**Kick-off memo: cobot welding cart**

We make welding equipment and sell it through dealers. Their customers, steel fabricators and shipyards, weld many short seams on pieces too big for a robot cell. They need a cart, pushed by hand, that brings a six-axis collaborative arm with a MIG/MAG torch to the piece, together with power source, cooler, wire feeder and controls.

**Targets**
- 300 carts a year. Dealers sell at about €40,000, so factory cost must stay under €18,000.
- Arm: 3 kg payload including the torch, reach of at least 550 mm, 150°/s on every axis. Tool face to ISO 9409-1-50-4-M6.
- One person lifts the arm off with its mounting (25 kg at most) and fixes it to steel plate 10 mm or thicker, without drilling. The plate may be level, sloping or upright, dry or oily. The arm works up to 2.5 m from the cart.
- A power failure must not let the arm sag or come loose. A stop button goes with the operator, up to 2 m away; stop category 1.
- Ready to weld, the cart weighs 200 kg at most, is no longer than 1,500 mm and no higher than 1,600 mm. It passes a 1,200 mm gangway with arm and torch aboard, and stands safely across a 10° ramp.
- A sideways tug of 200 N on the torch hose damages nothing.
- Supply: 400 V three-phase, 18 kW, from a 32 A socket.
- Wire comes on 15 kg spools to EN ISO 544 S300; the torch has a Euro central connector.
- The arm lives in grinding dust, spatter and splashes: IP54.
- A dealer changes a failed joint with hand tools.

**Given equipment**
- Power source: 320 × 650 × 540 mm, 40 kg.
- Cooler: 320 × 670 × 305 mm, 23 kg filled.

# The design

**What loads the arm**

I lay the arm out with 280 mm from shoulder to elbow, 240 to the wrist and 102 across the wrist: 622 mm of reach. The flange can stand a little further out, because the wrist's 102 and the tool end's 100 add up to 143 on the diagonal. The payload's worst lever is therefore 280 + 240 + 143 = 663 mm, and 3 kg there puts 3 × 9.81 × 0.663 = 19.5 N m on the shoulder. The arm's own weight adds about 31 N m by estimate, so J2 must hold about 51 N m.

On upright plate J1's axis lies level, and J1 then carries the same weight. That case turns out to be the hardest.

**Holding on to steel without drilling**

Clamps need an edge within reach, and a large plate has none. Electromagnets let go when the power fails. Three switchable permanent magnets of 180 kg each need no power, so I choose those, with their centres 122 mm from J1's axis.

On oily plate, with a friction of 0.1, they resist 3 × 1,770 N × 0.1 × 0.122 m = 65 N m of twist. This caps J1. A 1 N m brake behind a 100:1 gear would hold 100 N m and could twist the base loose in a power cut. J1 gets a 0.5 N m brake, worth 50 N m behind the gear. When it stops the moving arm, the rotor's inertia takes part of that, and about 41 N m reach the base, or 59 with gear friction. The controller limits J1 to 45 N m.

An M8 eye bolt in the base plate holds the torch hose by a strap and, on sloping or upright plate, the arm's safety chain. Strap and chain are to come with the cart, but aren't in the model yet.

Magnets also hold poorly on thin sheet. The 3 mm deck therefore has a 6 mm keeper plate welded under the place where the arm rides.

**Stacking the cart**

The cabinets could stand end to end. They take 1,320 mm, and the arm needs about 340 more, which breaks the 1,500 mm limit. I put the inverter on the cooler and the feeder above both. The heavy cabinets stay low, and the spool's axis is at 1,270 mm.

The arm rides over the 250 mm main wheels. A channel upright beside it carries the mains box and the control box. Braked castors are at the other end.

The deck is 3 mm S235 with folded lips, stiffened by two 20 × 40 × 2 box rails. At 300 carts a year the frame's sheet parts are laser cut and folded, since stamping tools would not pay back. The parts stay within plain bends, and stitch welds join most of them.

**Two joint sizes, six axes**

Buying a finished arm would be simplest. It would also put another maker's margin into the costliest item and leave dealers unable to change a joint. I build the joints from bought frameless motors, strain wave gears, brakes, encoders and bearings. Six different joints would fit each load best, but two sizes give 900 sets of each a year, which serves the cost aim.

At 100:1 and 3,000 rpm every axis turns at 180°/s.

| Axis | Needs | Rated |
|---|---|---|
| J1 | about 36 N m to start and stop on level plate, by estimate; about 51 N m upright at full stretch | 52 N m |
| J2 | about 51 N m | 52 N m |
| J3 | 11 N m payload, about 12 own weight | 40 N m |
| J4 | 4.2 N m payload, about 2.5 own weight | 10 N m |
| J5, J6 | less than J4 | 10 N m |

J2's motor gives 0.8 × 100 × 0.7 = 56 N m, so its reducer sets the limit. In the wrist the motors give 0.25 × 100 × 0.7 = 17.5 N m, and again the reducer rules. A plain one would bear 7.8 N m there, short of the 9 that J4 needs with the payload's centre 100 mm beyond the flange, so the wrist has high-torque reducers of the same size. A crossed-roller bearing in each joint carries the tilting load: 40 × 65 in the large size, 30 × 55 in the small.

**Links that come apart**

J2 to J5 each end in an output flange, which drops 12 mm into a socket of the neighbouring link. Two dowels place it and six radial M4 screws hold it. A joint is built and tested on the bench and changed as a module.

The housings and the elbow are hollow and branched, so they are sand cast in A356. Die casting would need several costly tools for a few hundred pieces each. Walls are 4 mm at the machined seats and 3 mm as cast between them in the housings. Tubes, foot, caps and gear cases are round and are turned from 6061. The output hubs are steel, 42CrMo4 in the large joints, because their threads and lip carry the whole joint torque.

**A feeder that follows the hose**

A fixed feeder would have the hose pulled sideways at its connector whenever the arm works to one side. The feeder therefore swivels 45° each way on a 25 mm pin in plain bushes, and a screw locks it for wheeling.

At the end of its swing a rubber buffer meets a 16 mm pin, 66 mm from the axis. A 200 N tug at the plug, 439 mm out, puts 200 × 439 / 66 = 1.3 kN on that pin. The buffer sits on a like pin under the tray, with the load 26.5 mm from its root. The stress there is about 88 MPa, well inside S355.

The spool turns on an acetal spindle with a spring brake of 1 N m, about 7 N on the wire at the spool's rim. Its cover is two thermoformed ABS halves, for which moulds are cheap at this volume.

**Power, leads and stopping**

18 kW at 400 V draws 26 A per phase, inside the 32 A socket. A 48 V, 600 W supply feeds the arm. Power and data run from joint to joint through the hollow shafts, where the wires twist between two rubber grips. That keeps the arm's own leads out of the spatter, all but the short one to the torch's shock sensor. The torch hose is too thick for this and runs outside.

The arm cable is 3.9 m long, the torch hose about 6 m and the return lead 5.1 m. They hang on a hook or stand in turns beside the upright.

The button box lifts off two studs and has 3.16 m of free lead. Pressing stop drops two contactors ahead of the inverter. The drives ramp to rest, the brakes close, and after 0.5 s the 48 V is cut.

**Building and servicing it**

The welded deck gets its upright, castors and wheels first, then cooler, inverter, rack and feeder, then the boxes. Each joint's works go together on the bench as a cartridge and are screwed into the housing's floor. The foot is bolted to the magnet base, the modules are plugged in and the tubes join the links. The caps close only when the arm stands on the deck, so the drive boards stay reachable until then. Torch and hoses follow.

In service a blade in a rim notch lifts a cap. Plug pairs part the wiring in the foot and in both tubes.

**Against the brief**

- Volume and cost: not costed; parts and hours must be priced against the €18,000 before release. Laser-cut sheet, sand castings, thermoformed covers and two shared joint sizes serve the aim.
- Payload 3 kg: not shown even on level plate with its centre at the flange. J2 then carries about 51 of 52 N m, but 31 of them are an estimate, to be worked out from the links' weights. Missed with the centre 100 mm further out, where J4 needs about 9 of its 10 N m, but J2 about 53. The torch with its clamp and sensor weighs about 1.8 kg and stays within both ratings. J4 is then at about 7.2 of 10 N m, which leaves 2.8 for the hose's weight; to be tested. The next size of reducer doesn't fit J2's housing, so the arm must be lighter or shorter. An upper arm 60 mm shorter leaves 562 mm of reach and takes 3 × 9.81 × 0.06 = 1.8 N m off J2 for the payload alone. Its leads, its poses and its place on the cart have to be worked out.
- Reach: met, 622 mm. Speed: met, 180°/s.
- Tool face: met, four M6 on a 50 mm circle, with a 31.5 mm recess and a 6 mm dowel hole. Spool: met, a 50 mm spindle for the bore of at least 50.5, with room for 103 mm of width. Torch connector: met, the wire drive has a Euro central socket.
- Lifted mass: about 20 kg by estimate; to be weighed.
- Fixing on level plate: met by calculation in work, 45 N m against 65 on oil; to be tested. Not shown in a power cut, where the 59 N m rests on estimated gear friction: this must be measured, and the base needs more grip if it proves higher.
- Upright plate: missed at full stretch. About 51 N m is within J1's rating of 52, but meets a 45 N m limit and a 50 N m brake. The arm must work bent there. On oily upright plate the worst magnet would bear 20 × 9.81 / 3 + 45 / (3 × 0.122) = 188 N against its 177, so the base may slide even at J1's limit; sloping plate needs trials. J1 needs a higher torque limit and a stronger brake, and the base enough magnet grip on oil for that brake, the arm's weight and a 200 N tug on the hose; all this has to be worked out within the 25 kg. On sloping or upright plate the safety chain runs taut from the base's eye bolt to a lug tacked on above, and must catch the arm if the magnets slip; to be tried.
- Power failure: the arm holds on level plate, where J2 and J3 brake at 100 N m and the wrist at 30. Whether the base stays put on oil, with 59 N m against 65, is to be tested. On upright plate J1 misses at full stretch.
- Working distance: met on every side by calculation; the arm cable loses at most about 0.85 m on passing the cart. Off the wheel end a return lead of 3.8 m would get only about 2 m out; with 5.1 m it gets about 3.3 m out. Beyond the castor end the torch hose needs about 3.9 m to the magnet base, where it is tied, and 1.2 m of slack from there to the torch. A hose of 4.5 m would fall short; 6 m leaves about 0.9 m. How the wire feeds through that length is to be tried.
- Stop button: met on every side, with 3.16 m of free lead. Beyond the castor end about 2.2 m of it is left, where a lead of 2.65 m would leave 1.7. The stop category is met in layout; its timing is to be tested.
- Mass: the budget is 150 kg, and the itemised estimate with cables is 173 kg, under 200; to be weighed.
- Length: met, about 1,270 mm over the leads. Height: met, 1,452 mm.
- Gangway: met at about 1,020 mm, from the control box to the tip of the parked torch.
- Ramp: about 15° before tipping with the feeder swung out, by estimate; to be tilt-tested.
- Hose tug: met at the feeder's stop pins by calculation. To be tested at the torch, where the shock sensor must give way before the wrist's gears are overloaded or the magnets slip on oil. At full stretch 200 N × 0.62 m = 124 N m is more than J1's brake or the magnets on oil can hold, so the hose is strapped to the eye bolt on the magnet base, with slack up to the torch. The eye is 87 mm from J1's axis, so a tug there twists the base with 17.4 N m. On oil the worst magnet then bears 200 / 3 + 17.4 / (3 × 0.122) = 114 of its 177 N. With J1's 36 N m for starting the arm on top it would be 213 N, and the base may slide; this too asks for more grip.
- Supply: met, 26 A for the inverter and up to 3 A more on one phase.
- IP54: lip seals and O-rings are in place; to be tested.
- Joint change: met in layout; to be tried by a dealer.

I accept two more weak spots. The swivel pin has 0.25 mm of play, because welding shrinks the lower bush's seat. Each main wheel has 1.5 mm along its axle. A third stays open: near the ends of J6's travel the wrist pushes the torch hose aside, so J6's range or the hose's route has to change.

To the buyer: the model that follows doesn't have the lighter or shorter arm that J2 needs, nor J1's higher torque limit and stronger brake with a base that grips enough for them and for a 200 N tug on the hose, nor the hose's strap and the safety chain, nor the change to J6's range or the hose's route. All of them must be in it before it is released.

design.py (build123d, millimetres) builds the pieces and their assembly, and ends with product, the parts list, where each made piece names the folder of its shop programs. Part 1 of 5:

FILE: design.py
"""Cobot welding cart: a six-axis 3 kg arm on a magnetic base, with MIG/MAG inverter, cooler, wire feeder and control boxes."""
import math
from dataclasses import dataclass, replace

from build123d import *


# ---------------------------------------------------------------- features that the pieces share
UP = (Align.CENTER, Align.CENTER, Align.MIN)
CUT = Mode.SUBTRACT
FLIP = Rot(180, 0, 0)
PITCH = {2: 0.4, 2.5: 0.45, 3: 0.5, 4: 0.7, 5: 0.8, 6: 1, 8: 1.25, 10: 1.5, 12: 1.75, 16: 1.5, 20: 1.5}
CLEAR = {2: 2.2, 2.5: 2.9, 3: 3.4, 4: 4.5, 5: 5.5, 6: 6.6, 8: 9, 10: 11, 12: 13}
POINT, JIG_POINT = 140, 118  # drill points on the machines and on the drill press


def polar(radius, angle):
    return (radius * math.cos(math.radians(angle)), radius * math.sin(math.radians(angle)))


def circle_of(pcd, count, start=0):
    return [polar(pcd / 2, start + k * 360 / count) for k in range(count)]


def grid(xs, ys):
    return [(x, y) for x in xs for y in ys]


def both(v):
    return (-v, v)


def turn(angle):
    return Rot(0, 0, angle)


def facing(point, way):
    """A place at point whose z runs along way."""
    return Plane(point, x_dir=(0, 1, 0) if abs(way[0]) > 0.999 else (1, 0, 0) if way[0] == 0 else (0, 0, 1), z_dir=way).location


@dataclass
class Holes:
    """Like holes: their mouths, the way out of the metal, diameter and depth at full diameter."""
    mouths: list
    out: tuple
    d: float
    depth: float
    through: bool = False
    tap: float = 0  # length of thread
    ream: bool = False
    counterbore: tuple = None  # diameter, depth
    countersink: float = 0
    point: float = POINT
    fine: float = 0  # pitch, where it isn't the usual one

    @property
    def pitch(self):
        return self.fine or PITCH[self.d]

    @property
    def drill(self):
        return self.d - self.pitch if self.tap else self.d

    def seats(self, above=0):
        """Where a screw's head bears: in the counterbore, or so far above the mouth."""
        return [facing(m, self.out) * Pos(0, 0, above - (self.counterbore[1] if self.counterbore else 0)) for m in self.mouths]

    def threads(self):
        return [{"male": False, "d": self.d, "pitch": PITCH[self.d], "from": list(m), "to": list(Vector(m) - Vector(self.out) * self.tap)} for m in self.mouths]


def from_top(z, spots, d, depth, **kind):
    return Holes([(x, y, z) for x, y in spots], (0, 0, 1), d, depth, **kind)


def from_below(z, spots, d, depth, **kind):
    return Holes([(x, y, z) for x, y in spots], (0, 0, -1), d, depth, **kind)


def drill(*patterns):
    """Cuts hole patterns into the piece that is being built."""
    for h in patterns:
        r = h.drill / 2
        side = [(h.d / 2, 0)]
        if h.counterbore:
            side = [(h.counterbore[0] / 2, 0), (h.counterbore[0] / 2, -h.counterbore[1]), (h.d / 2, -h.counterbore[1])]
        if h.countersink:
            side = [(h.countersink / 2 + 0.5, 0.5), (h.d / 2, (h.d - h.countersink) / 2)]
        if h.through:
            side += [(h.d / 2, -h.depth), (0, -h.depth)]
        else:
            side += [(h.d / 2, -h.tap), (r, -h.tap)] * bool(h.tap) + [(r, -h.depth), (0, -h.depth - r / math.tan(math.radians(h.point / 2)))]
        tool = Solid.revolve(Face(Wire.make_polygon([(x, 0, z) for x, z in [(0, side[0][1]), *side]])), 360, Axis.Z)
        add([tool.moved(facing(m, h.out)) for m in h.mouths], mode=CUT)


def broken(profile):
    """(radius, z) corners of a turned profile that is given as (diameter, z) or (diameter, z, chamfer)."""
    points, out = [Vector(p[0] / 2, p[1]) for p in profile], []
    for k, p in enumerate(profile):
        here = points[k]
        near = (points[k - 1], points[(k + 1) % len(points)])
        out += [here + (n - here).normalized() * p[2] for n in near] if len(p) > 2 else [here]
    return [(p.X, p.Y) for p in out]


def section(profile):
    """The half section of a turned piece, to be revolved about Z."""
    return Face(Wire.make_polygon([(r, 0, z) for r, z in broken(profile)]))


def ring(bore, d, z0, z1, edge=0):
    c = (edge,) * bool(edge)
    return [(bore, z0, *c * bool(bore)), (d, z0, *c), (d, z1, *c), (bore, z1, *c * bool(bore))]


def turned(profile, *holes):
    with BuildPart() as piece:
        revolve(section(profile), Axis.Z)
        drill(*holes)
    return piece.part


def outline(points, plane=Plane.XY, radius=0):
    """A flat outline whose normal is its plane's; a corner (u, v, r) has a radius of its own."""
    if sum(a[0] * b[1] - a[1] * b[0] for a, b in zip(points, [*points[1:], points[0]])) < 0:
        points = points[::-1]
    face = Face(Wire.make_polygon([p[:2] for p in points]))
    for p in points:
        if r := p[2] if len(p) > 2 else radius:
            face = face.fillet_2d(r, [face.vertices().sort_by_distance((*p[:2], 0))[0]])
    return plane * face


def oblong(us, vs):
    return [(us[0], vs[0]), (us[1], vs[0]), (us[1], vs[1]), (us[0], vs[1])]


def symmetric(half):
    return [*half, *[(-p[0], *p[1:]) for p in half[::-1]]]


def block(xs, ys, zs, radius=0, mode=Mode.ADD):
    """Adds or cuts a block between the given faces, with rounded upright edges."""
    extrude(outline(oblong(xs, ys), Plane.XY.offset(zs[0]), radius), zs[1] - zs[0], dir=(0, 0, 1), mode=mode)


def across(points, xs, radius=0, mode=Mode.ADD):
    """Extrudes a (y, z) outline between two x."""
    extrude(outline(points, Plane.YZ.offset(xs[0]), radius), xs[1] - xs[0], dir=(1, 0, 0), mode=mode)


def along(points, ys, radius=0, mode=Mode.ADD):
    """Extrudes an (x, z) outline between two y."""
    extrude(outline(points, Plane.XZ.offset(-ys[0]), radius), ys[1] - ys[0], dir=(0, 1, 0), mode=mode)


def boss(points, way, d, length, mode=Mode.ADD):
    add([Solid.make_cylinder(d / 2, length, Plane(p, z_dir=way)) for p in points], mode=mode)


def strip(line, t, radius=None):
    """The section of sheet of thickness t along a middle line, bent at an inside radius of t unless another is given."""
    points, radius = [Vector(p) for p in line], radius or t
    ways = [(b - a).normalized() for a, b in zip(points, points[1:])]
    sides = {1: [], -1: []}
    for p, a, b in zip(points, [ways[0], *ways], [*ways, ways[-1]]):
        mitre, bend = Vector(-a.Y - b.Y, a.X + b.X) / (1 + a.dot(b)), a.cross(b).Z
        for side, corners in sides.items():
            q = p + mitre * side * t / 2
            corners.append((q.X, q.Y, 0 if abs(bend) < 1e-9 else radius if bend * side > 0 else radius + t))
    return sides[1] + sides[-1][::-1]


def flange(a, b, z, t, leg):
    """A flange on the right of the edge a to b of a level sheet whose underside is at z; leg is its outside height, negative downward."""
    way, sign = (Vector(b) - Vector(a)).normalized(), math.copysign(1, leg)
    plane = Plane((*a, z + t / 2), x_dir=(way.Y, -way.X, 0), z_dir=-way)
    with BuildSketch(plane, mode=Mode.PRIVATE) as bend:
        with BuildLine():
            RadiusArc((0, sign * t / 2), (t, sign * 1.5 * t), -sign * t)
            Polyline((t, sign * 1.5 * t), (t, leg - sign * t / 2), (2 * t, leg - sign * t / 2), (2 * t, sign * 1.5 * t))
            RadiusArc((2 * t, sign * 1.5 * t), (0, -sign * t / 2), sign * 2 * t)
            Line((0, -sign * t / 2), (0, sign * t / 2))
        make_face()
    extrude(bend.sketch, (Vector(b) - Vector(a)).length, dir=way)


# ---------------------------------------------------------------- standard parts
CAP_HEAD = {2: (3.8, 1.5), 2.5: (4.5, 2), 3: (5.5, 2.5), 4: (7, 3), 5: (8.5, 4), 6: (10, 5)}  # ISO 4762: head, key
BUTTON_HEAD = {4: (7.6, 2.2, 2.5), 5: (9.5, 2.75, 3), 6: (10.5, 3.3, 4), 8: (14, 4.4, 5)}  # ISO 7380: head, height, key
HEXAGON = {6: (10, 4, 5.2), 8: (13, 5.3, 6.8), 10: (16, 6.4, 8.4)}  # ISO 4017 and 4032: flats, head, nut
CLINCH = {4: (5.4, 7.9, 2), 6: (8.7, 11, 4)}  # shank, body, height
SUNK_HEAD = 8.96  # ISO 10642 M4


def hexagon(flats, z0, z1, mode=Mode.ADD):
    extrude(outline(circle_of(flats / math.cos(math.pi / 6), 6), Plane.XY.offset(z0)), z1 - z0, mode=mode)


def shank(m, length):
    return [(0, -length), (m, -length, min(0.12 * m, 0.6)), (m, 0)]


def make_cap_screw(m, length):
    head, key = CAP_HEAD[m]
    with BuildPart() as screw:
        revolve(section([*shank(m, length), (head, 0), (head, m, 0.1 * m), (0, m)]), Axis.Z)
        hexagon(key, 0.45 * m, m, CUT)
    return screw.part


def make_button_screw(m, length):
    head, high, key = BUTTON_HEAD[m]
    with BuildPart() as screw:
        revolve(section([*shank(m, length), (head, 0), (head, 0.15 * high), (0.82 * head, 0.6 * high), (0.48 * head, high), (0, high)]), Axis.Z)
        hexagon(key, 0.4 * high, high, CUT)
    return screw.part


def make_sunk_screw(m, length):
    with BuildPart() as screw:
        revolve(section([*shank(m, length)[:2], (m, (m - SUNK_HEAD) / 2), (SUNK_HEAD, 0), (0, 0)]), Axis.Z)
        hexagon(2.5, -1.8, 0, CUT)
    return screw.part


def make_bolt(m, length):
    with BuildPart() as bolt:
        revolve(section([*shank(m, length), (0, 0)]), Axis.Z)
        hexagon(HEXAGON[m][0], 0, HEXAGON[m][1])
    return bolt.part


def make_nut(m, flats=None, high=None):
    with BuildPart() as nut:
        hexagon(flats or HEXAGON[m][0], 0, high or HEXAGON[m][2])
        Hole(m / 2)
    return nut.part


LOCK_NUT = {10: (16, 8.4, 15, 12.8, 11.4), 16: (24, 14.8, 22.6, 19.2, 19.6)}  # ISO 7040: across flats, hexagon's height, collar at its foot and top, whole height


def make_lock_nut(m):
    flats, body, foot, top, high = LOCK_NUT[m]
    with BuildPart() as nut:
        hexagon(flats, 0, body)
        revolve(section([(0, body), (foot, body), (top, high), (0, high)]), Axis.Z)
        Hole(m / 2)
    return nut.part


def make_clinch_nut(m):
    neck, body, high = CLINCH[m]
    return turned([(m, -0.9), (neck, -0.9), (neck, 0), (body, 0), (body, high), (m, high)])


def make_dowel(d, length):
    return turned(ring(0, d, 0, length, 0.1 * d))


def make_spring_pin(d, length):
    with BuildPart() as pin:
        revolve(section(ring(0.6 * d, d + PRESS, -length, 0, d / 15)), Axis.Z)
        block((0, d), both(0.1), (-length, 0), mode=CUT)
    return pin.part


GLAND_M, GLAND_THREAD, GLAND_HIGH, CABLE_D = 16, 8, 23, 8


def make_gland():
    with BuildPart() as gland:
        hexagon(19, 0, 5)
        revolve(section([(0, -GLAND_THREAD), (GLAND_M, -GLAND_THREAD, 0.6), (GLAND_M, 8), (19, 8), (19, 19), (14, GLAND_HIGH), (0, GLAND_HIGH)]), Axis.Z)
        Hole(CABLE_D / 2 + 0.05)
    return gland.part


# ---------------------------------------------------------------- the joint module, in two sizes
# z runs from the seam (z = 0) to the cap; the branch that carries the next link points along +x.
@dataclass
class JointSize:
    name: str
    d: float  # housing
    length: float  # seam to cap face
    rise: float  # seam to the branch's axis
    reach: float  # axis to the branch's face
    room: float  # cored room in the branch
    cable_hole: float
    roller: tuple  # crossed roller bearing: bore, rollers' circle, outside
    hub_pcd: float
    hub_m: float
    hub_screw: tuple  # length, and its head's seat below the seam
    bolts: int  # in the hub, and in the flexspline's boss
    dowel: tuple  # diameter, length
    case_bolts: int
    tube: tuple  # output tube: bore, outside
    gear: int  # strain wave size
    cup: tuple  # flexspline: boss diameter, boss height, bolt circle, free length
    spline: tuple  # circular spline: outside, width, bolt circle, screws
    spigot: tuple  # of the circular spline: diameter, length
    ball: tuple  # rotor bearings: bore, outside, width
    tail: tuple  # encoder bearing, on the output tube's end: bore, outside, width
    motor: tuple  # stator outside, stator bore, rotor bore, stack, end winding
    brake: tuple  # outside, length

    def __post_init__(self):
        self.bore = self.d - 2 * WALL
        self.branch_d = self.d - 2 * SEAM_EDGE
        self.boss_d = self.roller[0] + 8  # bears on the inner ring
        self.sleeve_d = self.boss_d + 2  # the oil seal runs on this
        self.seal_d = self.sleeve_d + 10
        self.flex_bore = self.tail[0] + self.tail[0] / 5
        self.teeth_d = self.gear * 2.54
        self.cup_d = self.motor[0] + 5
        self.cup_pcd = max(self.cup_d + 5.5, self.spline[0] + 4.5)
        self.register_d = self.cup_pcd - 5.5
        self.shield_d = self.bore - 2
        self.cam_bore = self.ball[0] - 1
        self.stub_d = self.ball[0] - 1.2  # the rotor shaft's end, for the encoder hub
        self.z_rim = self.length - CAP_T
        self.z_spline = Z_HUB + self.cup[3]
        self.z_gear = self.z_spline + self.spline[1]
        self.z_front = self.z_gear + 1.5
        self.z_flange = self.z_gear + 2
        self.z_register = self.z_flange + REGISTER
        self.z_stack = self.z_register + 0.5 + self.motor[4]
        self.z_stack_end = self.z_stack + self.motor[3]
        self.z_wound = self.z_stack_end + self.motor[4]
        self.z_rear = self.z_wound - 1
        self.z_spring = self.z_rear + self.ball[2]
        self.z_back = self.z_spring + SPRING_H + 1
        self.z_stub = self.z_back + BRAKE_HUB + BRAKE_FLOAT
        self.z_brake = self.z_back + self.brake[1]
        self.z_tail = self.z_brake + RING_TOP - MOTOR_RING[2] - 0.5 - self.tail[2]
        self.z_board = self.z_brake + READER_H
        self.branch = Pos(self.reach, 0, self.rise) * Rot(0, 90, 0)  # the branch's face


WALL, CAST_WALL = 4, 3  # at the turned seats, and as cast between them
SEAM, SEAM_EDGE, BLEND = 0.5, 1, 4
CAP_T, CAP_FLANGE, CAP_RING_W, CAP_NOTCH = 3.5, 0.8, 6, 5
PRY_W, PRY_DEPTH = 6, 0.8  # two notches in the rim take a blade that lifts the cap
Z_PILOT, Z_ROLLER, ROLLER_W, Z_HUB, Z_CASE = 4, 6.5, 10, 19, 21  # output end
Z_ROLLER_TOP = Z_ROLLER + ROLLER_W
BRANCH_WALL, CORE_STOCK = 6, 2.5
SLIP, PRESS, GLUE, RING_FIT, RING_PLAY = 0.04, 0.04, 0.06, 0.01, 0.025  # on the diameter; the last two at the ball bearings' rings
PILOT, SLEEVE_FIT, DOWEL_FIT = 0.02, 0.08, 0.03  # play of a centring spigot; grip of a wear sleeve; a pressed dowel's hole is reamed this much under, and the hole that slides over a dowel this much over
DOWEL_ZONE = 0.02  # position of a dowel's hole to its pilot, where a bought part seats on both
NIP = 0.15  # the hub stands this far off its floor, so that its screws squeeze the output bearing's inner ring
BEARING_SHIM_T = 0.2  # picked in steps of 0.02, so that the outer ring stands 0.01 to 0.03 proud of the gear case, which is screwed flat on the housing's floor
SHIM_T, DOWEL_IN_HUB, SHAFT_FLAT, BRAKE_HUB, BRAKE_FLOAT = 0.2, 4, 0.5, 3.5, 0.1
HUB_Z, CASE_FOOT, DOWEL_IN_FLOOR = (Z_PILOT + NIP, Z_HUB - SHIM_T), Z_ROLLER, 4
SPRING_H, REGISTER, CUP_FLANGE, MAGNET_LAP = 1.5, 3, 5.5, 1
SPLINE_DOWEL, DOWEL_IN_CASE = (3, 16), 5.5
RING_TOP, READER_H, PCB = 4.5, 10.3, 1.6  # encoder rings and drive board above the brake
MOTOR_RING, OUTPUT_RING_D = (25, 31, 2), 22.5  # bore, outside, width
READER_Z, READER_BORE = RING_TOP + 1.2, 12
ARM_BUNDLE, WRIST_BUNDLE, CAN_PAIR = 3.8, 2.3, 1.6  # bores of the rubber grips, a little under the wires that they hold
CAN_ANGLE = 135
GRIP_SPOTS = [(1.2, 0), polar(2.7, CAN_ANGLE)]  # of the power wires' bore and the CAN pair's
BOARD_D, BOARD_HOLE, BOARD_FLAT, BOARD_SPOTS = 62, 14, 25, circle_of(38, 3)
PEG_D, PEG_SPOT = 3, (0.32, -18)  # of the motor's Micro-Fit header
LEAD_ANGLE, LEAD_HOLE, BRAKE_LEAD = -22, 10, -5  # where the motor's and the brake's leads come out
PLUG_SCREW, TUBE_WALL, TUBE_SCREWS, TUBE_SINK = 16, 4, 6, 0.3
KEY_PIN, KEY_PIN_Z = (1.5, 4), 2.2  # it keys the encoder hub to the rotor shaft, so far above the shaft's shoulder
# J2 to J5 end in an output flange, which goes into a socket of the neighbouring link, down to two ledges with a dowel each; six screws hold it from outside
SOCKET_DEPTH, SOCKET_LEDGE, SOCKET_SCREW_Z, SOCKET_SINK, FLANGE_WEB = 12, 7, -7, 0.5, 7
SOCKET_ANGLES, SOCKET_DOWEL_ANGLE = [side + a for side in (90, 270) for a in (-40, 0, 40)], 70

LARGE = JointSize("Large", d=90, length=120, rise=65, reach=50, room=80, cable_hole=18, roller=(40, 52, 65), hub_pcd=31, hub_m=4, hub_screw=(16, 4), bolts=8, dowel=(4, 10), case_bolts=12, tube=(13, 16), gear=20,
                  cup=(32, 4, 24, 21), spline=(70, 7.5, 62, 12), spigot=(54, 3), ball=(20, 32, 7), tail=(15, 21, 4), motor=(60, 43, 33, 16, 4.5), brake=(50, 11))
SMALL = JointSize("Small", d=76, length=104, rise=59, reach=43, room=66, cable_hole=14, roller=(30, 42, 55), hub_pcd=22, hub_m=3, hub_screw=(12, 2), bolts=6, dowel=(3, 8), case_bolts=8, tube=(8, 11), gear=14,
                  cup=(23, 3, 17, 17.5), spline=(50, 6, 44, 6), spigot=(38, 2), ball=(15, 24, 5), tail=(10, 15, 4), motor=(50, 35, 26, 8, 4), brake=(44, 10))


def hub_spots(s):
    return circle_of(s.hub_pcd, s.bolts)


def dowel_spots(s):
    """Three dowels back the screws' grip in a crash; they are unevenly spaced, so the hub goes on one way only."""
    between = circle_of(s.hub_pcd + 2, s.bolts, 180 / s.bolts)
    return [between[k] for k in (0, 3, 5)]


def mount_profile(s):
    """The boss on which a joint's hub or a tube's plug is screwed, from its root to the floor of its recess."""
    return [(s.boss_d, 0), (s.boss_d, Z_ROLLER, 0.5), (s.roller[0], Z_ROLLER, 0.3), (s.roller[0], Z_PILOT)]


def mount_holes(s, wall):
    return [from_top(Z_PILOT, hub_spots(s), s.hub_m, Z_PILOT + wall, through=True, tap=Z_PILOT + wall), from_top(Z_PILOT, dowel_spots(s), s.dowel[0], s.dowel[1] - DOWEL_IN_HUB + 1, ream=True)]


def output_holes(s, wall):
    """In the piece that is screwed to a joint's hub from outside: the foot, an output flange or the tool base."""
    return [from_below(-wall, hub_spots(s), CLEAR[s.hub_m], Z_PILOT + wall, through=True, counterbore=(CAP_HEAD[s.hub_m][0] + 0.5, wall - s.hub_screw[1])), mount_holes(s, wall)[1]]


def placed(place, patterns):
    return [replace(h, mouths=[(place * Pos(m)).position for m in h.mouths], out=[round(v, 9) for v in (place * Pos(h.out)).position - place.position]) for h in patterns]


def mount(s, place, wall):
    """Adds that boss, its threads, dowel holes and cable hole to a casting."""
    add(place * Solid.revolve(section([(0, 0), *mount_profile(s), (0, Z_PILOT)]), 360, Axis.Z))
    drill(*placed(place, [*mount_holes(s, wall), from_top(Z_PILOT, [(0, 0)], s.cable_hole, Z_PILOT + wall, through=True)]))


def plug_d(s):
    return s.branch_d - 2 * TUBE_WALL


def radial_holes(d, z, size, depth, angles=range(30, 360, 360 // TUBE_SCREWS), **kind):
    return [Holes([(*polar(d / 2, a), z)], (*polar(1, a), 0), size, depth, **kind) for a in angles]


def ledge_d(s):
    return plug_d(s) - 2 * SOCKET_LEDGE


def socket_dowel_spots(s):
    return [polar((plug_d(s) - SOCKET_LEDGE) / 2, a) for a in both(SOCKET_DOWEL_ANGLE)]


def socket_holes(s):
    """The dowels' holes, then each screw's."""
    return [from_top(-SOCKET_DEPTH, socket_dowel_spots(s), s.dowel[0] + DOWEL_FIT, DOWEL_IN_FLOOR + 0.7, ream=True),
            *radial_holes(s.branch_d, SOCKET_SCREW_Z, CLEAR[4], TUBE_WALL + 0.5, SOCKET_ANGLES, through=True, countersink=round(SUNK_HEAD + 2 * SOCKET_SINK, 2))]


def socket(s, place):
    """Bores that socket into a casting."""
    d = plug_d(s)
    add(place * Solid.revolve(section([(0, -SOCKET_DEPTH), (d, -SOCKET_DEPTH), (d, -0.3), (d + 1.6, 0.5), (0, 0.5)]), 360, Axis.Z), mode=CUT)
    drill(*placed(place, socket_holes(s)))


def output_flange_profile(s):
    """Its back is dished to clear the motor of the joint that it is plugged into; its rim is set in sealing compound."""
    d = plug_d(s) - SLIP
    return [(s.cable_hole, -FLANGE_WEB, 0.3), (ledge_d(s) - 12, -FLANGE_WEB), (ledge_d(s), -SOCKET_DEPTH), (d, -SOCKET_DEPTH, 0.6), (d, 0, 0.3), *mount_profile(s), (s.cable_hole, Z_PILOT)]


def output_flange_holes(s):
    """Screws and dowels of the hub, the socket's dowels, then each thread in the rim."""
    return [*output_holes(s, FLANGE_WEB), from_below(-SOCKET_DEPTH, socket_dowel_spots(s), s.dowel[0] - DOWEL_FIT, s.dowel[1] - DOWEL_IN_FLOOR + 0.6, ream=True),
            *radial_holes(plug_d(s), SOCKET_SCREW_Z, 4, 9, SOCKET_ANGLES, tap=7.7, point=JIG_POINT)]


def make_output_flange(s):
    return turned(output_flange_profile(s), *output_flange_holes(s))


def wear_sleeve_profile(s):
    """The oil seal's track, hardened and plunge ground; its 20 degree taper opens the lip."""
    bore, top = s.boss_d - SLEEVE_FIT, Z_ROLLER - 0.2
    return [(bore, 0, 0.3), (s.sleeve_d, 0), (s.sleeve_d, top - 1.4), (s.sleeve_d - 1, top), (bore, top)]


def make_wear_sleeve(s):
    return turned(wear_sleeve_profile(s))


def housing_skin(s):
    with BuildPart() as skin:
        with Locations((0, 0, SEAM)):
            Cylinder(s.d / 2, s.z_rim - SEAM, align=UP, rotation=(0, 0, 180))
        with BuildSketch(Plane(s.branch)):
            Circle(s.branch_d / 2)
        extrude(amount=-s.reach)
        fillet([e for e in skin.edges() if e.geom_type not in (GeomType.LINE, GeomType.CIRCLE)], BLEND)
    return skin.part


def branch_room(s):
    """The cored room in the branch; its end is a shallow cone, for draft."""
    return s.branch * Solid.revolve(outline([(0, -s.reach), (s.room / 2, -s.reach), (s.room / 2, -BRANCH_WALL - 2, 3), (0, 0.5 - BRANCH_WALL)], Plane.XZ), 360, Axis.Z)


def socket_room(s, past=1):
    """The cored room in a branch that has a socket: it narrows to the ledges, and runs out at the branch's face."""
    ledge, cored = ledge_d(s) / 2, plug_d(s) / 2 - CORE_STOCK
    profile = [(0, -s.reach), (s.room / 2, -s.reach), (s.room / 2, -SOCKET_DEPTH - 11, 3), (ledge, -SOCKET_DEPTH - 5), (ledge, 1 - SOCKET_DEPTH), (cored, -1, 3), (cored, past), (0, past + 3)]
    return s.branch * Solid.revolve(outline(profile, Plane.XZ), 360, Axis.Z)


def housing_bore(s):
    """The turned inside, from the cap end to the seam."""
    return [(s.bore + 1, s.z_rim), (s.bore, s.z_rim - 1), (s.bore, Z_ROLLER), (s.seal_d, Z_ROLLER), (s.seal_d, SEAM + 0.5), (s.seal_d + 1, SEAM)]


def housing_waist(s):
    """The core swells between the seats of gear case and cap, and thins the wall."""
    cored, wide = s.bore - 2 * CORE_STOCK, s.d - 2 * CAST_WALL
    return [(cored, Z_CASE - 2), (wide, Z_CASE + 2), (wide, s.z_rim - 10), (cored, s.z_rim - 6)]


def case_spots(s):
    return circle_of(s.bore - 6, s.case_bolts, 180 / s.case_bolts)


def case_dowel_spots(s):
    """Two dowels key the gear case to the housing's floor, one way round only."""
    between = circle_of((s.bore + s.roller[2] + 1) / 2, s.case_bolts)
    return [between[k] for k in (1, s.case_bolts // 2)]


def cap_spots(s):
    return circle_of(s.d - WALL, 4, 45)


def housing_holes(s):
    floor = Z_ROLLER - SEAM
    return [from_below(SEAM, case_spots(s), CLEAR[3], floor, through=True, counterbore=(6, 3.1)), from_below(SEAM, case_dowel_spots(s), s.dowel[0] + DOWEL_FIT, floor, through=True, ream=True),
            from_top(s.z_rim, cap_spots(s), 2, 7.5, tap=6)]


def housing_barrel(s, room):
    skin, waist = housing_skin(s), housing_waist(s)
    with BuildPart() as barrel:
        add(skin)
        revolve(section([(0, s.z_rim), *housing_bore(s), (0, SEAM)]).rotate(Axis.Z, 180), Axis.Z, mode=CUT)
        revolve(section([(s.branch_d, SEAM), (s.d + 2, SEAM), (s.d + 2, SEAM + SEAM_EDGE + 1)]).rotate(Axis.Z, 180), Axis.Z, mode=CUT)
        revolve(section([(0, waist[0][1]), *waist, (0, waist[-1][1])]).rotate(Axis.Z, 180), Axis.Z, mode=CUT)
        add(room, mode=CUT)
        block(both(PRY_W / 2), both(s.d), (s.z_rim - PRY_DEPTH, s.z_rim), mode=CUT)
        drill(*housing_holes(s))
    return barrel.part


def make_housing(s):
    """Of J2, J3 and J4, whose branches carry a tube."""
    barrel = housing_barrel(s, branch_room(s))
    with BuildPart() as housing:
        add(barrel)
        mount(s, s.branch, BRANCH_WALL + 1.5)
    return housing.part


def make_socket_housing(s):
    """Of J1, J5 and J6, whose branches take the neighbouring joint."""
    barrel = housing_barrel(s, socket_room(s))
    with BuildPart() as housing:
        add(barrel)
        socket(s, s.branch)
    return housing.part


def hub_profile(s):
    """Its spigot centres the flexspline; the output tube is pressed into its bore, down to a shoulder."""
    d, bore, spigot, top = s.roller[0], s.tail[0] - PRESS, s.flex_bore - PILOT, hub_top(s)
    return [(bore, HUB_Z[0], 0.3), (d - SLIP, HUB_Z[0], 0.4), (d - SLIP, Z_ROLLER), (d, Z_ROLLER + 0.5), (d, Z_ROLLER_TOP), (d + 7, Z_ROLLER_TOP), (d + 7, HUB_Z[1], 0.3), (spigot, HUB_Z[1]),
            (spigot, top, 0.3), (bore, top, 0.2)]


def hub_top(s):
    return Z_HUB + s.cup[1]


def flex_spots(s):
    return circle_of(s.cup[2], s.bolts, 180 / s.bolts)


def hub_holes(s):
    tap = round(s.hub_screw[0] - s.hub_screw[1] - Z_PILOT + 1, 1)
    return [from_below(HUB_Z[0], hub_spots(s), s.hub_m, tap + 2, tap=tap), from_top(HUB_Z[1], flex_spots(s), 3, 9, tap=7.8), from_below(HUB_Z[0], dowel_spots(s), s.dowel[0] + DOWEL_FIT, DOWEL_IN_HUB + 0.5, ream=True)]


def make_output_hub(s):
    return turned(hub_profile(s), *hub_holes(s))


def gear_case_profile(s):
    """The seats of output bearing and circular spline are bored in one chucking."""
    seat, step, bore, top, shoulder = s.roller[2] + PILOT, s.roller[1] + 4, s.spigot[0], s.spline[0], Z_ROLLER_TOP + BEARING_SHIM_T
    return [(seat, CASE_FOOT, 0.8), (s.bore - SLIP, CASE_FOOT, 0.5), (s.bore - SLIP, Z_CASE, 3), (top, Z_CASE), (top, s.z_spline, 0.4), (bore, s.z_spline, 0.3),
            (bore, Z_HUB + 0.5), (step, Z_HUB - 1), (step, shoulder), (seat, shoulder)]


def spline_spots(s):
    return circle_of(s.spline[2], s.spline[3], 180 / s.spline[3])


def spline_dowel_spots(s):
    """One dowel clocks gear case, circular spline and end shield, so that their holes stay in line while the teeth mesh."""
    return [(s.spline[2] / 2, 0)]


def gear_case_holes(s):
    return [from_below(CASE_FOOT, case_spots(s), 3, 9, tap=8), from_below(CASE_FOOT, case_dowel_spots(s), s.dowel[0] - DOWEL_FIT, s.dowel[1] - DOWEL_IN_FLOOR + 0.6, ream=True),
            from_top(s.z_spline, spline_spots(s), 3, 10.5, tap=9), from_top(s.z_spline, spline_dowel_spots(s), SPLINE_DOWEL[0] - DOWEL_FIT, DOWEL_IN_CASE + 0.6, ream=True)]


def make_gear_case(s):
    return turned(gear_case_profile(s), *gear_case_holes(s))


def shield_profile(s):
    """The motor's front shield: its skirt centres it on the circular spline, and its register the stator cup; the front bearing is bonded in against its lip and takes the cam's thrust both ways."""
    seat, skirt, pilot, top = s.ball[1] + RING_PLAY, s.z_spline + 0.5, s.register_d - SLIP, s.z_front + s.ball[2]
    return [(s.spline[0], skirt, 0.4), (s.shield_d, skirt, 0.4), (s.shield_d, s.z_flange, 0.3), (pilot, s.z_flange), (pilot, s.z_register, 0.3), (seat + 6, s.z_register), (seat + 6, top), (seat, top, 0.3),
            (seat, s.z_front), (seat - 3, s.z_front), (seat - 3, s.z_gear + 0.5), (round(s.teeth_d + 2), s.z_gear + 0.5), (round(s.teeth_d + 2), s.z_gear), (s.spline[0], s.z_gear)]


def cup_spots(s):
    return circle_of(s.cup_pcd, 4, 45) if s is LARGE else circle_of(s.cup_pcd, 3, 60)


def shield_holes(s):
    web, skirt = s.z_register - s.z_gear, s.z_flange - s.z_spline - 0.5
    return [from_top(s.z_register, spline_spots(s), CLEAR[3], web, through=True, counterbore=(5.8, 3.1)), from_top(s.z_flange, cup_spots(s), 2.5, skirt, through=True, tap=skirt),
            from_top(s.z_register, spline_dowel_spots(s), SPLINE_DOWEL[0] + 0.1, web, through=True)]


def make_end_shield(s):
    return turned(shield_profile(s), *shield_holes(s))


def stator_cup_profile(s):
    d, seat = s.motor[0] + GLUE, s.ball[1] + RING_PLAY
    return [(s.register_d, s.z_flange, 0.3), (s.shield_d, s.z_flange, 0.3), (s.shield_d, s.z_flange + CUP_FLANGE, 0.3), (s.cup_d, s.z_flange + CUP_FLANGE), (s.cup_d, s.z_back, 1), (seat - 4, s.z_back), (seat - 4, s.z_back - 1),
            (seat, s.z_back - 1), (seat, s.z_wound + 0.5, 0.4), (d - 2, s.z_wound + 0.5), (d - 2, s.z_stack_end), (d, s.z_stack_end), (d, s.z_register + 0.3, 0.3), (s.register_d, s.z_register + 0.3)]


def brake_spots(s):
    return circle_of(s.brake[0] - 7, 3, 60)


def lead_spot(s):
    return polar(s.motor[0] / 2 - 1, LEAD_ANGLE)


def stator_cup_holes(s):
    wall = s.z_back - s.z_wound - 0.5
    return [from_below(s.z_flange, cup_spots(s), CLEAR[2.5], CUP_FLANGE, through=True), from_top(s.z_back, brake_spots(s), 2.5, wall, through=True, tap=wall)]


def make_stator_cup(s):
    with BuildPart() as cup:
        revolve(section(stator_cup_profile(s)), Axis.Z)
        drill(*stator_cup_holes(s))
        boss([(*lead_spot(s), s.z_rear)], (0, 0, 1), LEAD_HOLE, 15, CUT)
    return cup.part


def rotor_shaft_profile(s):
    d, bore, seat, shoulder, nose, tail = s.ball[0] + RING_FIT, s.tube[1] + 1, s.motor[2] - GLUE, s.ball[0] + 2.5, s.cam_bore + PRESS, s.ball[0] - SLIP
    z0, z1, front, collar = s.z_spline + 0.3, s.z_tail - 0.5, s.z_front + s.ball[2], s.z_stack_end + MAGNET_LAP
    return [(bore, z0), (nose, z0, 0.4), (nose, s.z_front + 0.2), (d, s.z_front + 0.2, 0.2), (d, front), (shoulder, front), (shoulder, s.z_stack - MAGNET_LAP), (seat, s.z_stack - MAGNET_LAP, 0.4), (seat, collar), (s.motor[2] + 2, collar),
            (s.motor[2] + 2, collar + 1.5), (shoulder, collar + 1.5), (shoulder, s.z_rear), (d, s.z_rear), (d, s.z_spring), (tail, s.z_spring), (tail, s.z_stub),
            (s.stub_d, s.z_stub), (s.stub_d, z1, 0.3), (bore, z1)]


def make_rotor_shaft(s):
    r = s.ball[0] / 2
    with BuildPart() as shaft:
        revolve(section(rotor_shaft_profile(s)), Axis.Z)
        block((r - SHAFT_FLAT, r), both(r), (s.z_back - BRAKE_FLOAT, s.z_board), mode=CUT)  # the flat drives the brake's hub
        with BuildSketch(Plane.YZ):  # the slot takes the encoder hub's pin
            SlotCenterPoint((0, s.z_tail), (0, s.z_stub + KEY_PIN_Z - 0.3), KEY_PIN[0] + 2 * PRESS)
        extrude(amount=r, mode=CUT)
    return shaft.part


def encoder_hub_profile(s):
    """Of steel, like the rotor shaft's end, on which a pin keys it and retaining compound holds it. It keeps the brake's disc and carries the motor's ring, and the encoder bearing floats in its bore.
    A split puller goes into the 1.5 under its collar, and draws it off together with that bearing and both rings."""
    bore, seat, d, z = s.stub_d + PILOT, s.tail[1] + RING_FIT, s.tail[1] + 4, s.z_brake + RING_TOP - MOTOR_RING[2]
    land, top = MOTOR_RING[0] - PILOT, s.z_brake + RING_TOP - 0.2
    return [(bore, s.z_stub, 0.2), (d, s.z_stub, 0.3), (d, z - 1), (land + 3, z - 1), (land + 3, z), (land, z), (land, top, 0.2), (OUTPUT_RING_D + 0.7, top), (OUTPUT_RING_D + 0.7, z), (seat, z, 0.3),
            (seat, s.z_tail - 0.3), (bore, s.z_tail - 0.3)]


def key_pin_hole(s):
    return radial_holes(s.tail[1] + 4, s.z_stub + KEY_PIN_Z, KEY_PIN[0], KEY_PIN[1], [0], through=True)[0]


def key_pin_place(s):
    """The pin is driven in until it is flush with the rotor shaft's bore."""
    return facing(((s.tube[1] + 1) / 2 + KEY_PIN[1], 0, s.z_stub + KEY_PIN_Z), (1, 0, 0))


def make_encoder_hub(s):
    return turned(encoder_hub_profile(s), key_pin_hole(s))


def output_tube_profile(s):
    """Hardened, and ground between centres at both ends and at the seal's track; a taper behind the upper shoulder opens the seal's lip."""
    (bore, d), end, top = s.tube, s.tail[0], s.z_brake + RING_TOP
    return [(bore, HUB_Z[0], 0.3), (end, HUB_Z[0], 0.3), (end, hub_top(s)), (d, hub_top(s)), (d, s.z_tail - 1), (d - 0.3, s.z_tail), (end, s.z_tail), (end, top, 0.2), (bore, top, 0.3)]


def make_output_tube(s):
    return turned(output_tube_profile(s))


O_CORD = 1.5


def cap_groove(s):
    """The O-ring's groove: root diameter, lower and upper flank."""
    return s.bore - 2.4, s.z_rim - 3.2, s.z_rim - 1.2


def cap_profile(s):
    skirt, face = s.bore - 0.1, s.d - 2 * CAP_RING_W - 0.2
    return [(0, s.length - 1.5), (face - 3, s.length - 1.5), (face - 3, s.z_rim - 1), (s.bore - 5, s.z_rim - 1), (s.bore - 5, s.z_rim - 4.2), (skirt, s.z_rim - 4.2, 0.3), (skirt, s.z_rim),
            (s.d, s.z_rim), (s.d, s.z_rim + CAP_FLANGE), (face, s.z_rim + CAP_FLANGE), (face, s.length, 0.3), (0, s.length)]


def cap_holes(s):
    return from_top(s.z_rim + CAP_FLANGE, cap_spots(s), CLEAR[2], CAP_FLANGE, through=True)


def make_cap(s):
    root, z0, z1 = cap_groove(s)
    with BuildPart() as cap:
        revolve(section(cap_profile(s)), Axis.Z)
        revolve(section(ring(root, s.bore, z0, z1)), Axis.Z, mode=CUT)
        drill(cap_holes(s))
    return cap.part


def cap_ring_profile(s):
    bore, z = s.d - 2 * CAP_RING_W, s.z_rim + CAP_FLANGE
    return [(bore, z, 0.3), (s.d, z), (s.d, s.length, 0.8), (bore, s.length)]


def cap_ring_holes(s):
    return from_top(s.z_rim + CAP_FLANGE + 0.9, cap_spots(s), CLEAR[2], 0.9, through=True)


def make_cap_ring(s):
    holes = cap_ring_holes(s)
    with BuildPart() as cap_ring:
        revolve(section(cap_ring_profile(s)), Axis.Z)
        with BuildSketch(Plane.XY.offset(holes.mouths[0][2])):  # the screws' heads lie in notches that open to the rim
            with PolarLocations(s.d / 2, 4, 45):
                SlotCenterToCenter(WALL, CAP_NOTCH)
        extrude(amount=CAP_T, mode=CUT)
        drill(holes)
    return cap_ring.part


def make_drive_board():
    with BuildPart() as board:
        with BuildSketch():
            Circle(BOARD_D / 2)
            Circle(BOARD_HOLE / 2, mode=CUT)
            with Locations((BOARD_FLAT + BOARD_D / 2, 0)):  # the wires pass this flat
                Rectangle(BOARD_D, BOARD_D, mode=CUT)
            with Locations(*BOARD_SPOTS):
                Circle(2.7 / 2, mode=CUT)
            with Locations(PEG_SPOT):
                Circle(PEG_D / 2, mode=CUT)
        extrude(amount=PCB)
    return board.part


# Bought parts of the joint. Reducer, brake and encoders are the thin, hollow kinds that are built for cobots, and their bores and lengths are assumed
def make_roller_outer(s):
    d, z = s.roller[1] + 0.5, Z_ROLLER + ROLLER_W / 2
    return turned([(d, Z_ROLLER), (s.roller[2], Z_ROLLER, 0.5), (s.roller[2], Z_ROLLER_TOP, 0.5), (d, Z_ROLLER_TOP), (d, z + 2.7), (d + 5.4, z), (d, z - 2.7)])


def make_bearing_shim(s):
    return turned(ring(s.roller[1] + 4, s.roller[2] - 0.4, Z_ROLLER_TOP, Z_ROLLER_TOP + BEARING_SHIM_T))


def make_roller_inner(s):
    d, z = s.roller[1] - 0.5, Z_ROLLER + ROLLER_W / 2  # its rollers are drawn as a ridge on this ring
    return turned([(s.roller[0], Z_ROLLER, 0.5), (d, Z_ROLLER), (d, z - 2.7), (d + 0.8, z - 2.7), (d + 6.2, z), (d + 0.8, z + 2.7), (d, z + 2.7), (d, Z_ROLLER_TOP), (s.roller[0], Z_ROLLER_TOP, 0.5)])


def lip_seal(bore, d, z0, z1, lip):
    """Drawn free: the lip is under its shaft's size, the rubber case over its seat's."""
    t, bore, d = (d - bore) / 5, bore - 0.4, d + 0.2
    return turned([(bore + t, z0), (d, z0), (d, z1, 0.2), (d - t, z1), (d - t, z0 + t / 2), (bore + 2 * t, z0 + t / 2), (bore + 1.5 * t, lip + 1), (bore + 0.5 * t, lip + 1), (bore, lip + 0.2), (bore, lip - 0.2)])


def make_oil_seal(s):
    return lip_seal(s.sleeve_d, s.seal_d, 1, 6, lip=4)


def make_tube_seal(s):
    return lip_seal(s.tube[1], s.ball[0], s.z_spline - 4, s.z_spline - 1, lip=s.z_spline - 2)


def make_flexspline(s):
    d, boss_d, high, bore = s.teeth_d - 0.4, *s.cup[:2], s.flex_bore  # its 200 teeth are drawn as a smooth band, and its oval as a circle
    profile = [(bore, Z_HUB), (boss_d, Z_HUB), (boss_d, Z_HUB + 0.6), (d - 0.6, Z_HUB + 0.6, 1.5), (d - 0.6, s.z_spline - 0.6), (d, s.z_spline), (d, s.z_gear), (d - 1.8, s.z_gear),
               (d - 1.8, Z_HUB + 1.2, 1.2), (boss_d, Z_HUB + 1.2), (boss_d, Z_HUB + high), (bore, Z_HUB + high)]
    return turned(profile, from_top(Z_HUB + high, flex_spots(s), CLEAR[3], high, through=True))


def make_friction_shim(s):
    return turned(ring(s.flex_bore + 0.6, s.cup[0], HUB_Z[1], Z_HUB), from_top(Z_HUB, flex_spots(s), CLEAR[3], SHIM_T, through=True))


def make_circular_spline(s):
    d, spigot, z = s.spline[0] - PILOT, s.spigot[0] - PILOT, s.z_spline - s.spigot[1]
    profile = [(s.teeth_d, z), (spigot, z, 0.4), (spigot, s.z_spline), (d, s.z_spline, 0.4), (d, s.z_gear, 0.4), (s.teeth_d, s.z_gear, 0.4)]
    return turned(profile, *[from_top(s.z_gear, spots, size, s.spline[1], through=True) for spots, size in ((spline_spots(s), CLEAR[3]), (spline_dowel_spots(s), SPLINE_DOWEL[0] + 0.05))])


def make_wave_generator(s):
    d, bore, z0, z1 = s.teeth_d - 2.5, s.cam_bore, s.z_spline, s.z_gear - 0.3
    with BuildPart() as cam:
        revolve(section([(s.ball[0], z0 - 4), (bore + 6, z0 - 4), (bore + 6, z0), (d, z0, 0.4), (d, z1), (d - 2.5, z1), (d - 2.5, z1 - 2), (d - 8.5, z1 - 2), (d - 8.5, z1), (bore + 3.5, z1),
                         (bore + 3.5, s.z_front), (bore, s.z_front, 0.3), (bore, z0), (bore - 2, z0), (bore - 2, z0 - 1), (s.ball[0], z0 - 1)]), Axis.Z)
        boss([(x, y, z1 - 2) for x, y in circle_of(d - 5.5, 15)], (0, 0, 1), 2.6, 1.5)  # the balls of its thin bearing
    return cam.part


RACEWAY = 0.7  # the balls go with the outer ring, as a ridge that runs in the inner ring's groove


def make_ball_inner(d, outside, w, edge=0.3):
    land = d + 0.32 * (outside - d)
    return turned([(d, 0, edge), (land, 0), (land, w / 2 - 0.4), (land - 2 * RACEWAY, w / 2), (land, w / 2 + 0.4), (land, w), (d, w, edge)])


def make_ball_outer(d, outside, w, edge=0.3):
    shield, land = d + 0.32 * (outside - d) + 0.1, outside - 0.32 * (outside - d)
    return turned([(shield, 0.3), (land, 0.3), (land, 0), (outside, 0, edge), (outside, w, edge), (land, w), (land, w - 0.3), (shield, w - 0.3),
                   (shield, w / 2 + 0.4), (shield - 2 * RACEWAY, w / 2), (shield, w / 2 - 0.4)])


def make_wave_spring(s):
    t = 0.45 if s is LARGE else 0.3  # 3 high when free
    wave = (SPRING_H - t) / 2
    rims = [Edge.make_spline([(*polar(d / 2, a), wave + wave * math.cos(math.radians(3 * a))) for a in range(0, 360, 10)], periodic=True) for d in (s.ball[1] - 3.4, s.ball[1] - 0.5)]
    with BuildPart() as spring:
        extrude(Face.make_surface_from_curves(*rims), amount=t, dir=(0, 0, 1))
    return spring.part


def make_stator(s):
    d, bore = s.motor[:2]
    z0, z1 = s.z_stack - s.motor[4], s.z_rear
    with BuildPart() as stator:
        revolve(section([(bore, s.z_stack), (bore + 2.5, s.z_stack), (bore + 2.5, z0, 1), (d - 3, z0, 1), (d - 3, s.z_stack), (d, s.z_stack), (d, s.z_stack_end, 0.3),
                         (d - 3, s.z_stack_end), (d - 3, z1), (bore + 2.5, z1, 1), (bore + 2.5, s.z_stack_end), (bore, s.z_stack_end)]), Axis.Z)
        with Locations((0, 0, s.z_stack)), PolarLocations(bore / 2, 18):
            Box(2, 1.2, s.motor[3], align=UP, mode=CUT)  # slot mouths
    return stator.part


def make_magnet_ring(s):
    d = s.motor[1] - 1.2
    with BuildPart() as rotor:
        revolve(section(ring(s.motor[2], d, s.z_stack - MAGNET_LAP, s.z_stack_end + MAGNET_LAP, 0.3)), Axis.Z)
        with Locations((0, 0, s.z_stack)), PolarLocations(d / 2, 20):
            Box(3, 0.5, 50, mode=CUT)  # between the magnets
    return rotor.part


BRAKE_DISC = (1.5, 3)  # the friction disc's faces above the mounting face
BRAKE_SEAT = 7


def brake_holes(s):
    high = s.brake[1]
    return [from_top(s.z_brake, brake_spots(s), CLEAR[2.5], high, through=True, counterbore=(5, high - BRAKE_SEAT)), from_top(s.z_brake, BOARD_SPOTS, 2.5, 5.8, tap=5)]


def make_brake_body(s):
    bore, disc, z = s.ball[0] + 6, s.brake[0] - 11, s.z_back
    profile = [(bore, z), (s.brake[0], z, 0.3), (s.brake[0], s.z_brake, 0.3), (bore, s.z_brake), (bore, z + BRAKE_DISC[1] + 0.1), (disc, z + BRAKE_DISC[1] + 0.1), (disc, z + BRAKE_DISC[0] - 0.1), (bore, z + BRAKE_DISC[0] - 0.1)]
    return turned(profile, *brake_holes(s))


def make_brake_disc(s):
    bore, hub, disc, z = s.ball[0], s.ball[0] + 5, s.brake[0] - 12, s.z_back
    top = z + BRAKE_HUB
    with BuildPart() as brake_disc:
        revolve(section([(bore, z, 0.3), (hub, z), (hub, z + BRAKE_DISC[0]), (disc, z + BRAKE_DISC[0]), (disc, z + BRAKE_DISC[1]), (hub, z + BRAKE_DISC[1]), (hub, top), (bore, top)]), Axis.Z)
        block(((bore + SLIP) / 2 - SHAFT_FLAT, bore / 2 + 1), both(4), (z, top))  # D bore
    return brake_disc.part


def make_motor_encoder_ring(s):
    top = s.z_brake + RING_TOP
    return turned(ring(*MOTOR_RING[:2], top - MOTOR_RING[2], top, 0.2))


def make_output_encoder_ring(s):
    """Pressed on the tube until its hub clamps the encoder bearing's inner ring: that sets the sensors' gap."""
    bore, z, top = s.tail[0] - PILOT, s.z_tail + s.tail[2], s.z_brake + RING_TOP
    return turned([(bore, z, 0.2), (bore + 1.6, z), (bore + 1.6, z + 1), (OUTPUT_RING_D, z + 1), (OUTPUT_RING_D, top), (bore, top)])


READER_PLUG = (-13, 0)  # its header stands in the drive board's socket


def make_encoder_reader():
    z = READER_Z
    with BuildPart() as reader:
        revolve(section(ring(READER_BORE, 44, z, z + 1)), Axis.Z)
        with Locations((0, 0, z - 0.8)), Locations((0, 9.5), (0, -9.5), (0, -14)):
            Box(5, 3.5, 0.8, align=UP)  # two opposed sensors over the output's ring cancel what run-out is left; one over the motor's
        with Locations((*READER_PLUG, z + 1)):
            Box(2.5, 4.5, 0.2, align=UP)
        boss([(x, y, 0) for x, y in BOARD_SPOTS], (0, 0, 1), 5, READER_H)
        drill(from_top(READER_H, BOARD_SPOTS, 2.7, READER_H, through=True))
    return reader.part


def grip_holes(bore, z0, z1):
    """The power wires and the CAN pair each have a bore of their own."""
    return [side(z, [p], d, z1 - z0, through=True, countersink=d + 0.6) for p, d in zip(GRIP_SPOTS, (bore, CAN_PAIR)) for side, z in ((from_below, z0), (from_top, z1))]

def make_grommet(bore):
    """In the encoder reader: it grips the wires on the housing's side of the joint."""
    z, rim, neck = READER_Z, READER_BORE + 2, READER_BORE + 0.2
    return turned([(0, z - 0.7), (rim, z - 0.7, 0.4), (rim, z), (neck, z), (neck, z + 1), (rim, z + 1), (rim, z + 2.5, 0.5), (0, z + 2.5)], *grip_holes(bore, z - 0.7, z + 2.5))


BUSH_Z = (-5, -1)  # where it grips


def make_cable_bush(s, bore):
    """In a boss's cable hole: it grips the wires on the output's side, so that they twist only along the tube, clear of its wall."""
    d = s.cable_hole + 0.4
    return turned([(0, BUSH_Z[0]), (d, BUSH_Z[0], 0.8), (d, Z_PILOT, 0.8), (s.cable_hole - 5, Z_PILOT), (s.cable_hole - 5, BUSH_Z[1]), (0, BUSH_Z[1])], *grip_holes(bore, *BUSH_Z))


def make_o_ring(s):
    root, z0, z1 = cap_groove(s)
    with BuildPart() as o_ring:
        with BuildSketch(Plane.XZ), Locations(((root + s.bore) / 4, (z0 + z1) / 2)):
            Circle(O_CORD / 2)
        revolve(axis=Axis.Z)
    return o_ring.part


# ---------------------------------------------------------------- the arm's links
SHOULDER_H, UPPER_ARM, FOREARM, FLANGE_OUT = 140, 280, 240, 100  # the two wrist offsets of 102 are SMALL.rise + SMALL.reach
POSE = (4, -67, -86, -56, 100, 103)
LIMITS = ((-175, 175), (-265, 85), (-150, 150), (-265, 85), (-175, 175), (-175, 175))

# Foot: z = 0 at its seam. Sole 128 with four M6 on 110 and two 5 mm dowels.
FOOT_D, FOOT_H, FOOT_PCD, FOOT_RIM, FOOT_NECK, FOOT_POCKET = 128, SHOULDER_H - LARGE.rise, 110, 12, 11, 18
FOOT_ROOF, FOOT_SEAT, FOOT_WALL = 7, 10, 4  # the wall is that behind the screws' pockets
FOOT_ROOM = FOOT_PCD - FOOT_POCKET - 2 * FOOT_WALL
FOOT_BOLTS, FOOT_DOWELS = circle_of(FOOT_PCD, 4, 45), circle_of(FOOT_PCD, 2, 90)
FOOT_GLAND = Holes([(-51, 0, -43)], (-1, 0, 0), GLAND_M, 13, through=True, tap=13)
FOOT_SPOTFACE = 24
POCKET_BACK = (FOOT_PCD - FOOT_POCKET) / 2
POCKET_PLAN = [(POCKET_BACK, 11, 7.5), (POCKET_BACK, -11, 7.5), (FOOT_D / 2 + 16, -22), (FOOT_D / 2 + 16, 22)]  # it flares toward the rim
FOOT_PROFILE = [(FOOT_ROOM, -FOOT_H, 0.5), (FOOT_D, -FOOT_H, 0.5), (FOOT_D, FOOT_RIM - FOOT_H), (LARGE.d, -FOOT_NECK), (LARGE.d, 0, 0.5), *mount_profile(LARGE), (LARGE.cable_hole, Z_PILOT),
                (LARGE.cable_hole, -FOOT_ROOF), (72, -FOOT_ROOF), (FOOT_ROOM, -60)]
FOOT_HOLES = [*output_holes(LARGE, FOOT_ROOF), from_below(-FOOT_H, FOOT_BOLTS, CLEAR[6], FOOT_SEAT, through=True), from_below(-FOOT_H, FOOT_DOWELS, 5 + DOWEL_FIT, 7, ream=True)]


def make_foot():
    with BuildPart() as foot:
        revolve(section(FOOT_PROFILE), Axis.Z)
        for angle in range(45, 360, 90):
            extrude(turn(angle) * outline(POCKET_PLAN, Plane.XY.offset(FOOT_SEAT - FOOT_H)), FOOT_H, mode=CUT)
        boss(FOOT_GLAND.mouths, FOOT_GLAND.out, FOOT_SPOTFACE, 20, CUT)
        drill(*FOOT_HOLES, FOOT_GLAND)
    return foot.part


# Tubes: bonded to a plug at one end, where two spring pins clock them; held by radial screws at the other.
PLUG_TOP, TUBE_SCREW_Z = 20.5, 13
TUBE_WAIST, PLUG_FLOOR, TUBE_PIN, PIN_ANGLES = 2.5, 12.5, (3, 12), both(60)
ELBOW_END = 58  # J3 to the forearm tube
UPPER_TUBE_L, FORE_TUBE_L = UPPER_ARM - 2 * LARGE.reach, FOREARM - ELBOW_END - SMALL.reach
BAND = (4, 20)  # from the tube's end
BAND_T, BAND_GAP = 2, 0.2  # a self-adhesive strip, wrapped over the screws' heads; its ends meet on the inner side


def plug_profile(s):
    d, pilot, dish = plug_d(s) - GLUE, s.roller[0] - SLIP, s.boss_d + 8
    return [(s.tube[1], HUB_Z[0], 0.5), (pilot, HUB_Z[0], 0.4), (pilot, Z_ROLLER), (d, Z_ROLLER, 0.5), (d, PLUG_TOP, 1), (dish, PLUG_TOP, 0.5), (dish, PLUG_FLOOR, 1), (s.tube[1], PLUG_FLOOR, 1)]


def plug_holes(s):
    seat = PLUG_SCREW - s.hub_m - 1.5
    return [from_top(PLUG_FLOOR, hub_spots(s), CLEAR[s.hub_m], PLUG_FLOOR - Z_PILOT, through=True, counterbore=(CAP_HEAD[s.hub_m][0] + 0.5, PLUG_FLOOR - seat)), hub_holes(s)[2]]


def plug_rim_holes(s):
    threads = radial_holes(plug_d(s), TUBE_SCREW_Z, 4, 9.5, tap=8, point=JIG_POINT) if s is LARGE else []
    return threads + radial_holes(plug_d(s), TUBE_SCREW_Z, TUBE_PIN[0], TUBE_PIN[1] - TUBE_WALL + 0.5, PIN_ANGLES, point=JIG_POINT)


def make_plug(s):
    return turned(plug_profile(s), *plug_holes(s), *plug_rim_holes(s))


def tube_bore(s):
    """From either end: the seat, then the step to the thinner wall."""
    return [(plug_d(s), 0, 0.5), (plug_d(s), 23), (s.branch_d - 2 * TUBE_WAIST, 23)]


def tube_profile(s, length):
    return [(s.branch_d, 0, 0.3), (s.branch_d, length, 0.3), *[(d, length - z, *edge) for d, z, *edge in tube_bore(s)], *tube_bore(s)[::-1]]


def tube_holes(s, length):
    return radial_holes(s.branch_d, length - TUBE_SCREW_Z, CLEAR[4], TUBE_WALL + 0.5, through=True, countersink=round(SUNK_HEAD + 2 * TUBE_SINK, 2))


def tube_pin_holes(s):
    """Drilled in the same jig as the screws' holes, so that the axes at the tube's two ends are parallel."""
    return radial_holes(s.branch_d, TUBE_SCREW_Z, TUBE_PIN[0], TUBE_WALL + 0.5, PIN_ANGLES, through=True)


def make_arm_tube(s, length):
    return turned(tube_profile(s, length), *tube_holes(s, length), *tube_pin_holes(s))


BAND_ANGLE = 360 - math.degrees(2 * BAND_GAP / LARGE.branch_d)


def make_band():
    with BuildPart() as band:
        revolve(section(ring(LARGE.branch_d, LARGE.branch_d + 2 * BAND_T, *BAND)), -Axis.Z, BAND_ANGLE)
    return band.part


# Elbow: z = 0 at J3's seam; it sweeps through a quarter turn, narrowing, to the forearm along +x.
ELBOW_BORE, ELBOW_SPIGOT, ELBOW_WALL, ELBOW_LEDGE = 52, 20, 4, 26
ELBOW_TUBE = Pos(ELBOW_END, 0, -LARGE.reach) * Rot(0, 90, 0)
ELBOW_THREADS = [Holes([tuple((ELBOW_TUBE * Pos(h.mouths[0])).position)], (0, h.out[1], -h.out[0]), 4, 9, through=True, tap=9) for h in radial_holes(plug_d(SMALL), TUBE_SCREW_Z, 4, 9)]


def elbow_sweep(d0, d1, start=0):
    """A loft of circles round the quarter turn, from diameter d0 to d1."""
    rims = []
    for k in range(7):
        angle, ease = start + (90 - start) * k / 6, (1 - math.cos(math.pi * k / 6)) / 2
        c, s = polar(1, angle)
        rims.append(Wire.make_circle((d0 + (d1 - d0) * ease) / 2, Plane((LARGE.reach * (1 - c), 0, -LARGE.reach * s), x_dir=(0, 1, 0), z_dir=(s, 0, -c))))
    return Solid.make_loft(rims)


def elbow_skin():
    with BuildPart() as skin:
        add(elbow_sweep(LARGE.branch_d, SMALL.branch_d))
        extrude(skin.faces().filter_by(Plane.YZ)[0], ELBOW_END - LARGE.reach, dir=(1, 0, 0))
    return skin.part


def elbow_room(past=0):
    wide, start, cored, floor = SMALL.branch_d - 2 * ELBOW_WALL, LARGE.reach - ELBOW_END, plug_d(LARGE) - 2 * CORE_STOCK, -SOCKET_DEPTH
    spun = lambda profile: Solid.revolve(section(profile).rotate(Axis.Z, 180), 360, Axis.Z)
    ledges = spun([(ledge_d(LARGE), floor + 2), (LARGE.d, floor + 4), (LARGE.d, floor - 13), (ledge_d(LARGE), floor - 6)]) & Solid.make_box(ELBOW_LEDGE, 100, 50, Plane((-ELBOW_LEDGE / 4, -50, -50)))
    with BuildPart() as room:
        add(elbow_sweep(LARGE.branch_d - 2 * ELBOW_WALL, wide))
        add(ELBOW_TUBE * Solid.revolve(section([(0, start), (wide, start), (ELBOW_BORE, -2), (ELBOW_BORE, ELBOW_SPIGOT + past), (0, ELBOW_SPIGOT + past)]).rotate(Axis.Z, 90), 360, Axis.Z))
        add(spun([(0, 5), (120, 5), (120, floor - 4), (cored, floor - 2), (cored, -2), (0, -2)]), mode=CUT)  # stock in the socket
        add(spun([(0, -2), (cored, -2), (cored, past), (0, past + 3)]))
        add(ledges, mode=CUT)
    return room.part


def make_elbow():
    skin, room = elbow_skin(), elbow_room(1)
    spigot = plug_d(SMALL) - GLUE
    with BuildPart() as elbow:
        add(skin)
        add(ELBOW_TUBE * Solid.revolve(section([(0, 0), (spigot, 0), (spigot, ELBOW_SPIGOT, 0.5), (0, ELBOW_SPIGOT)]), 360, Axis.Z))
        add(room, mode=CUT)
        socket(LARGE, Location())
        drill(*ELBOW_THREADS)
    return elbow.part
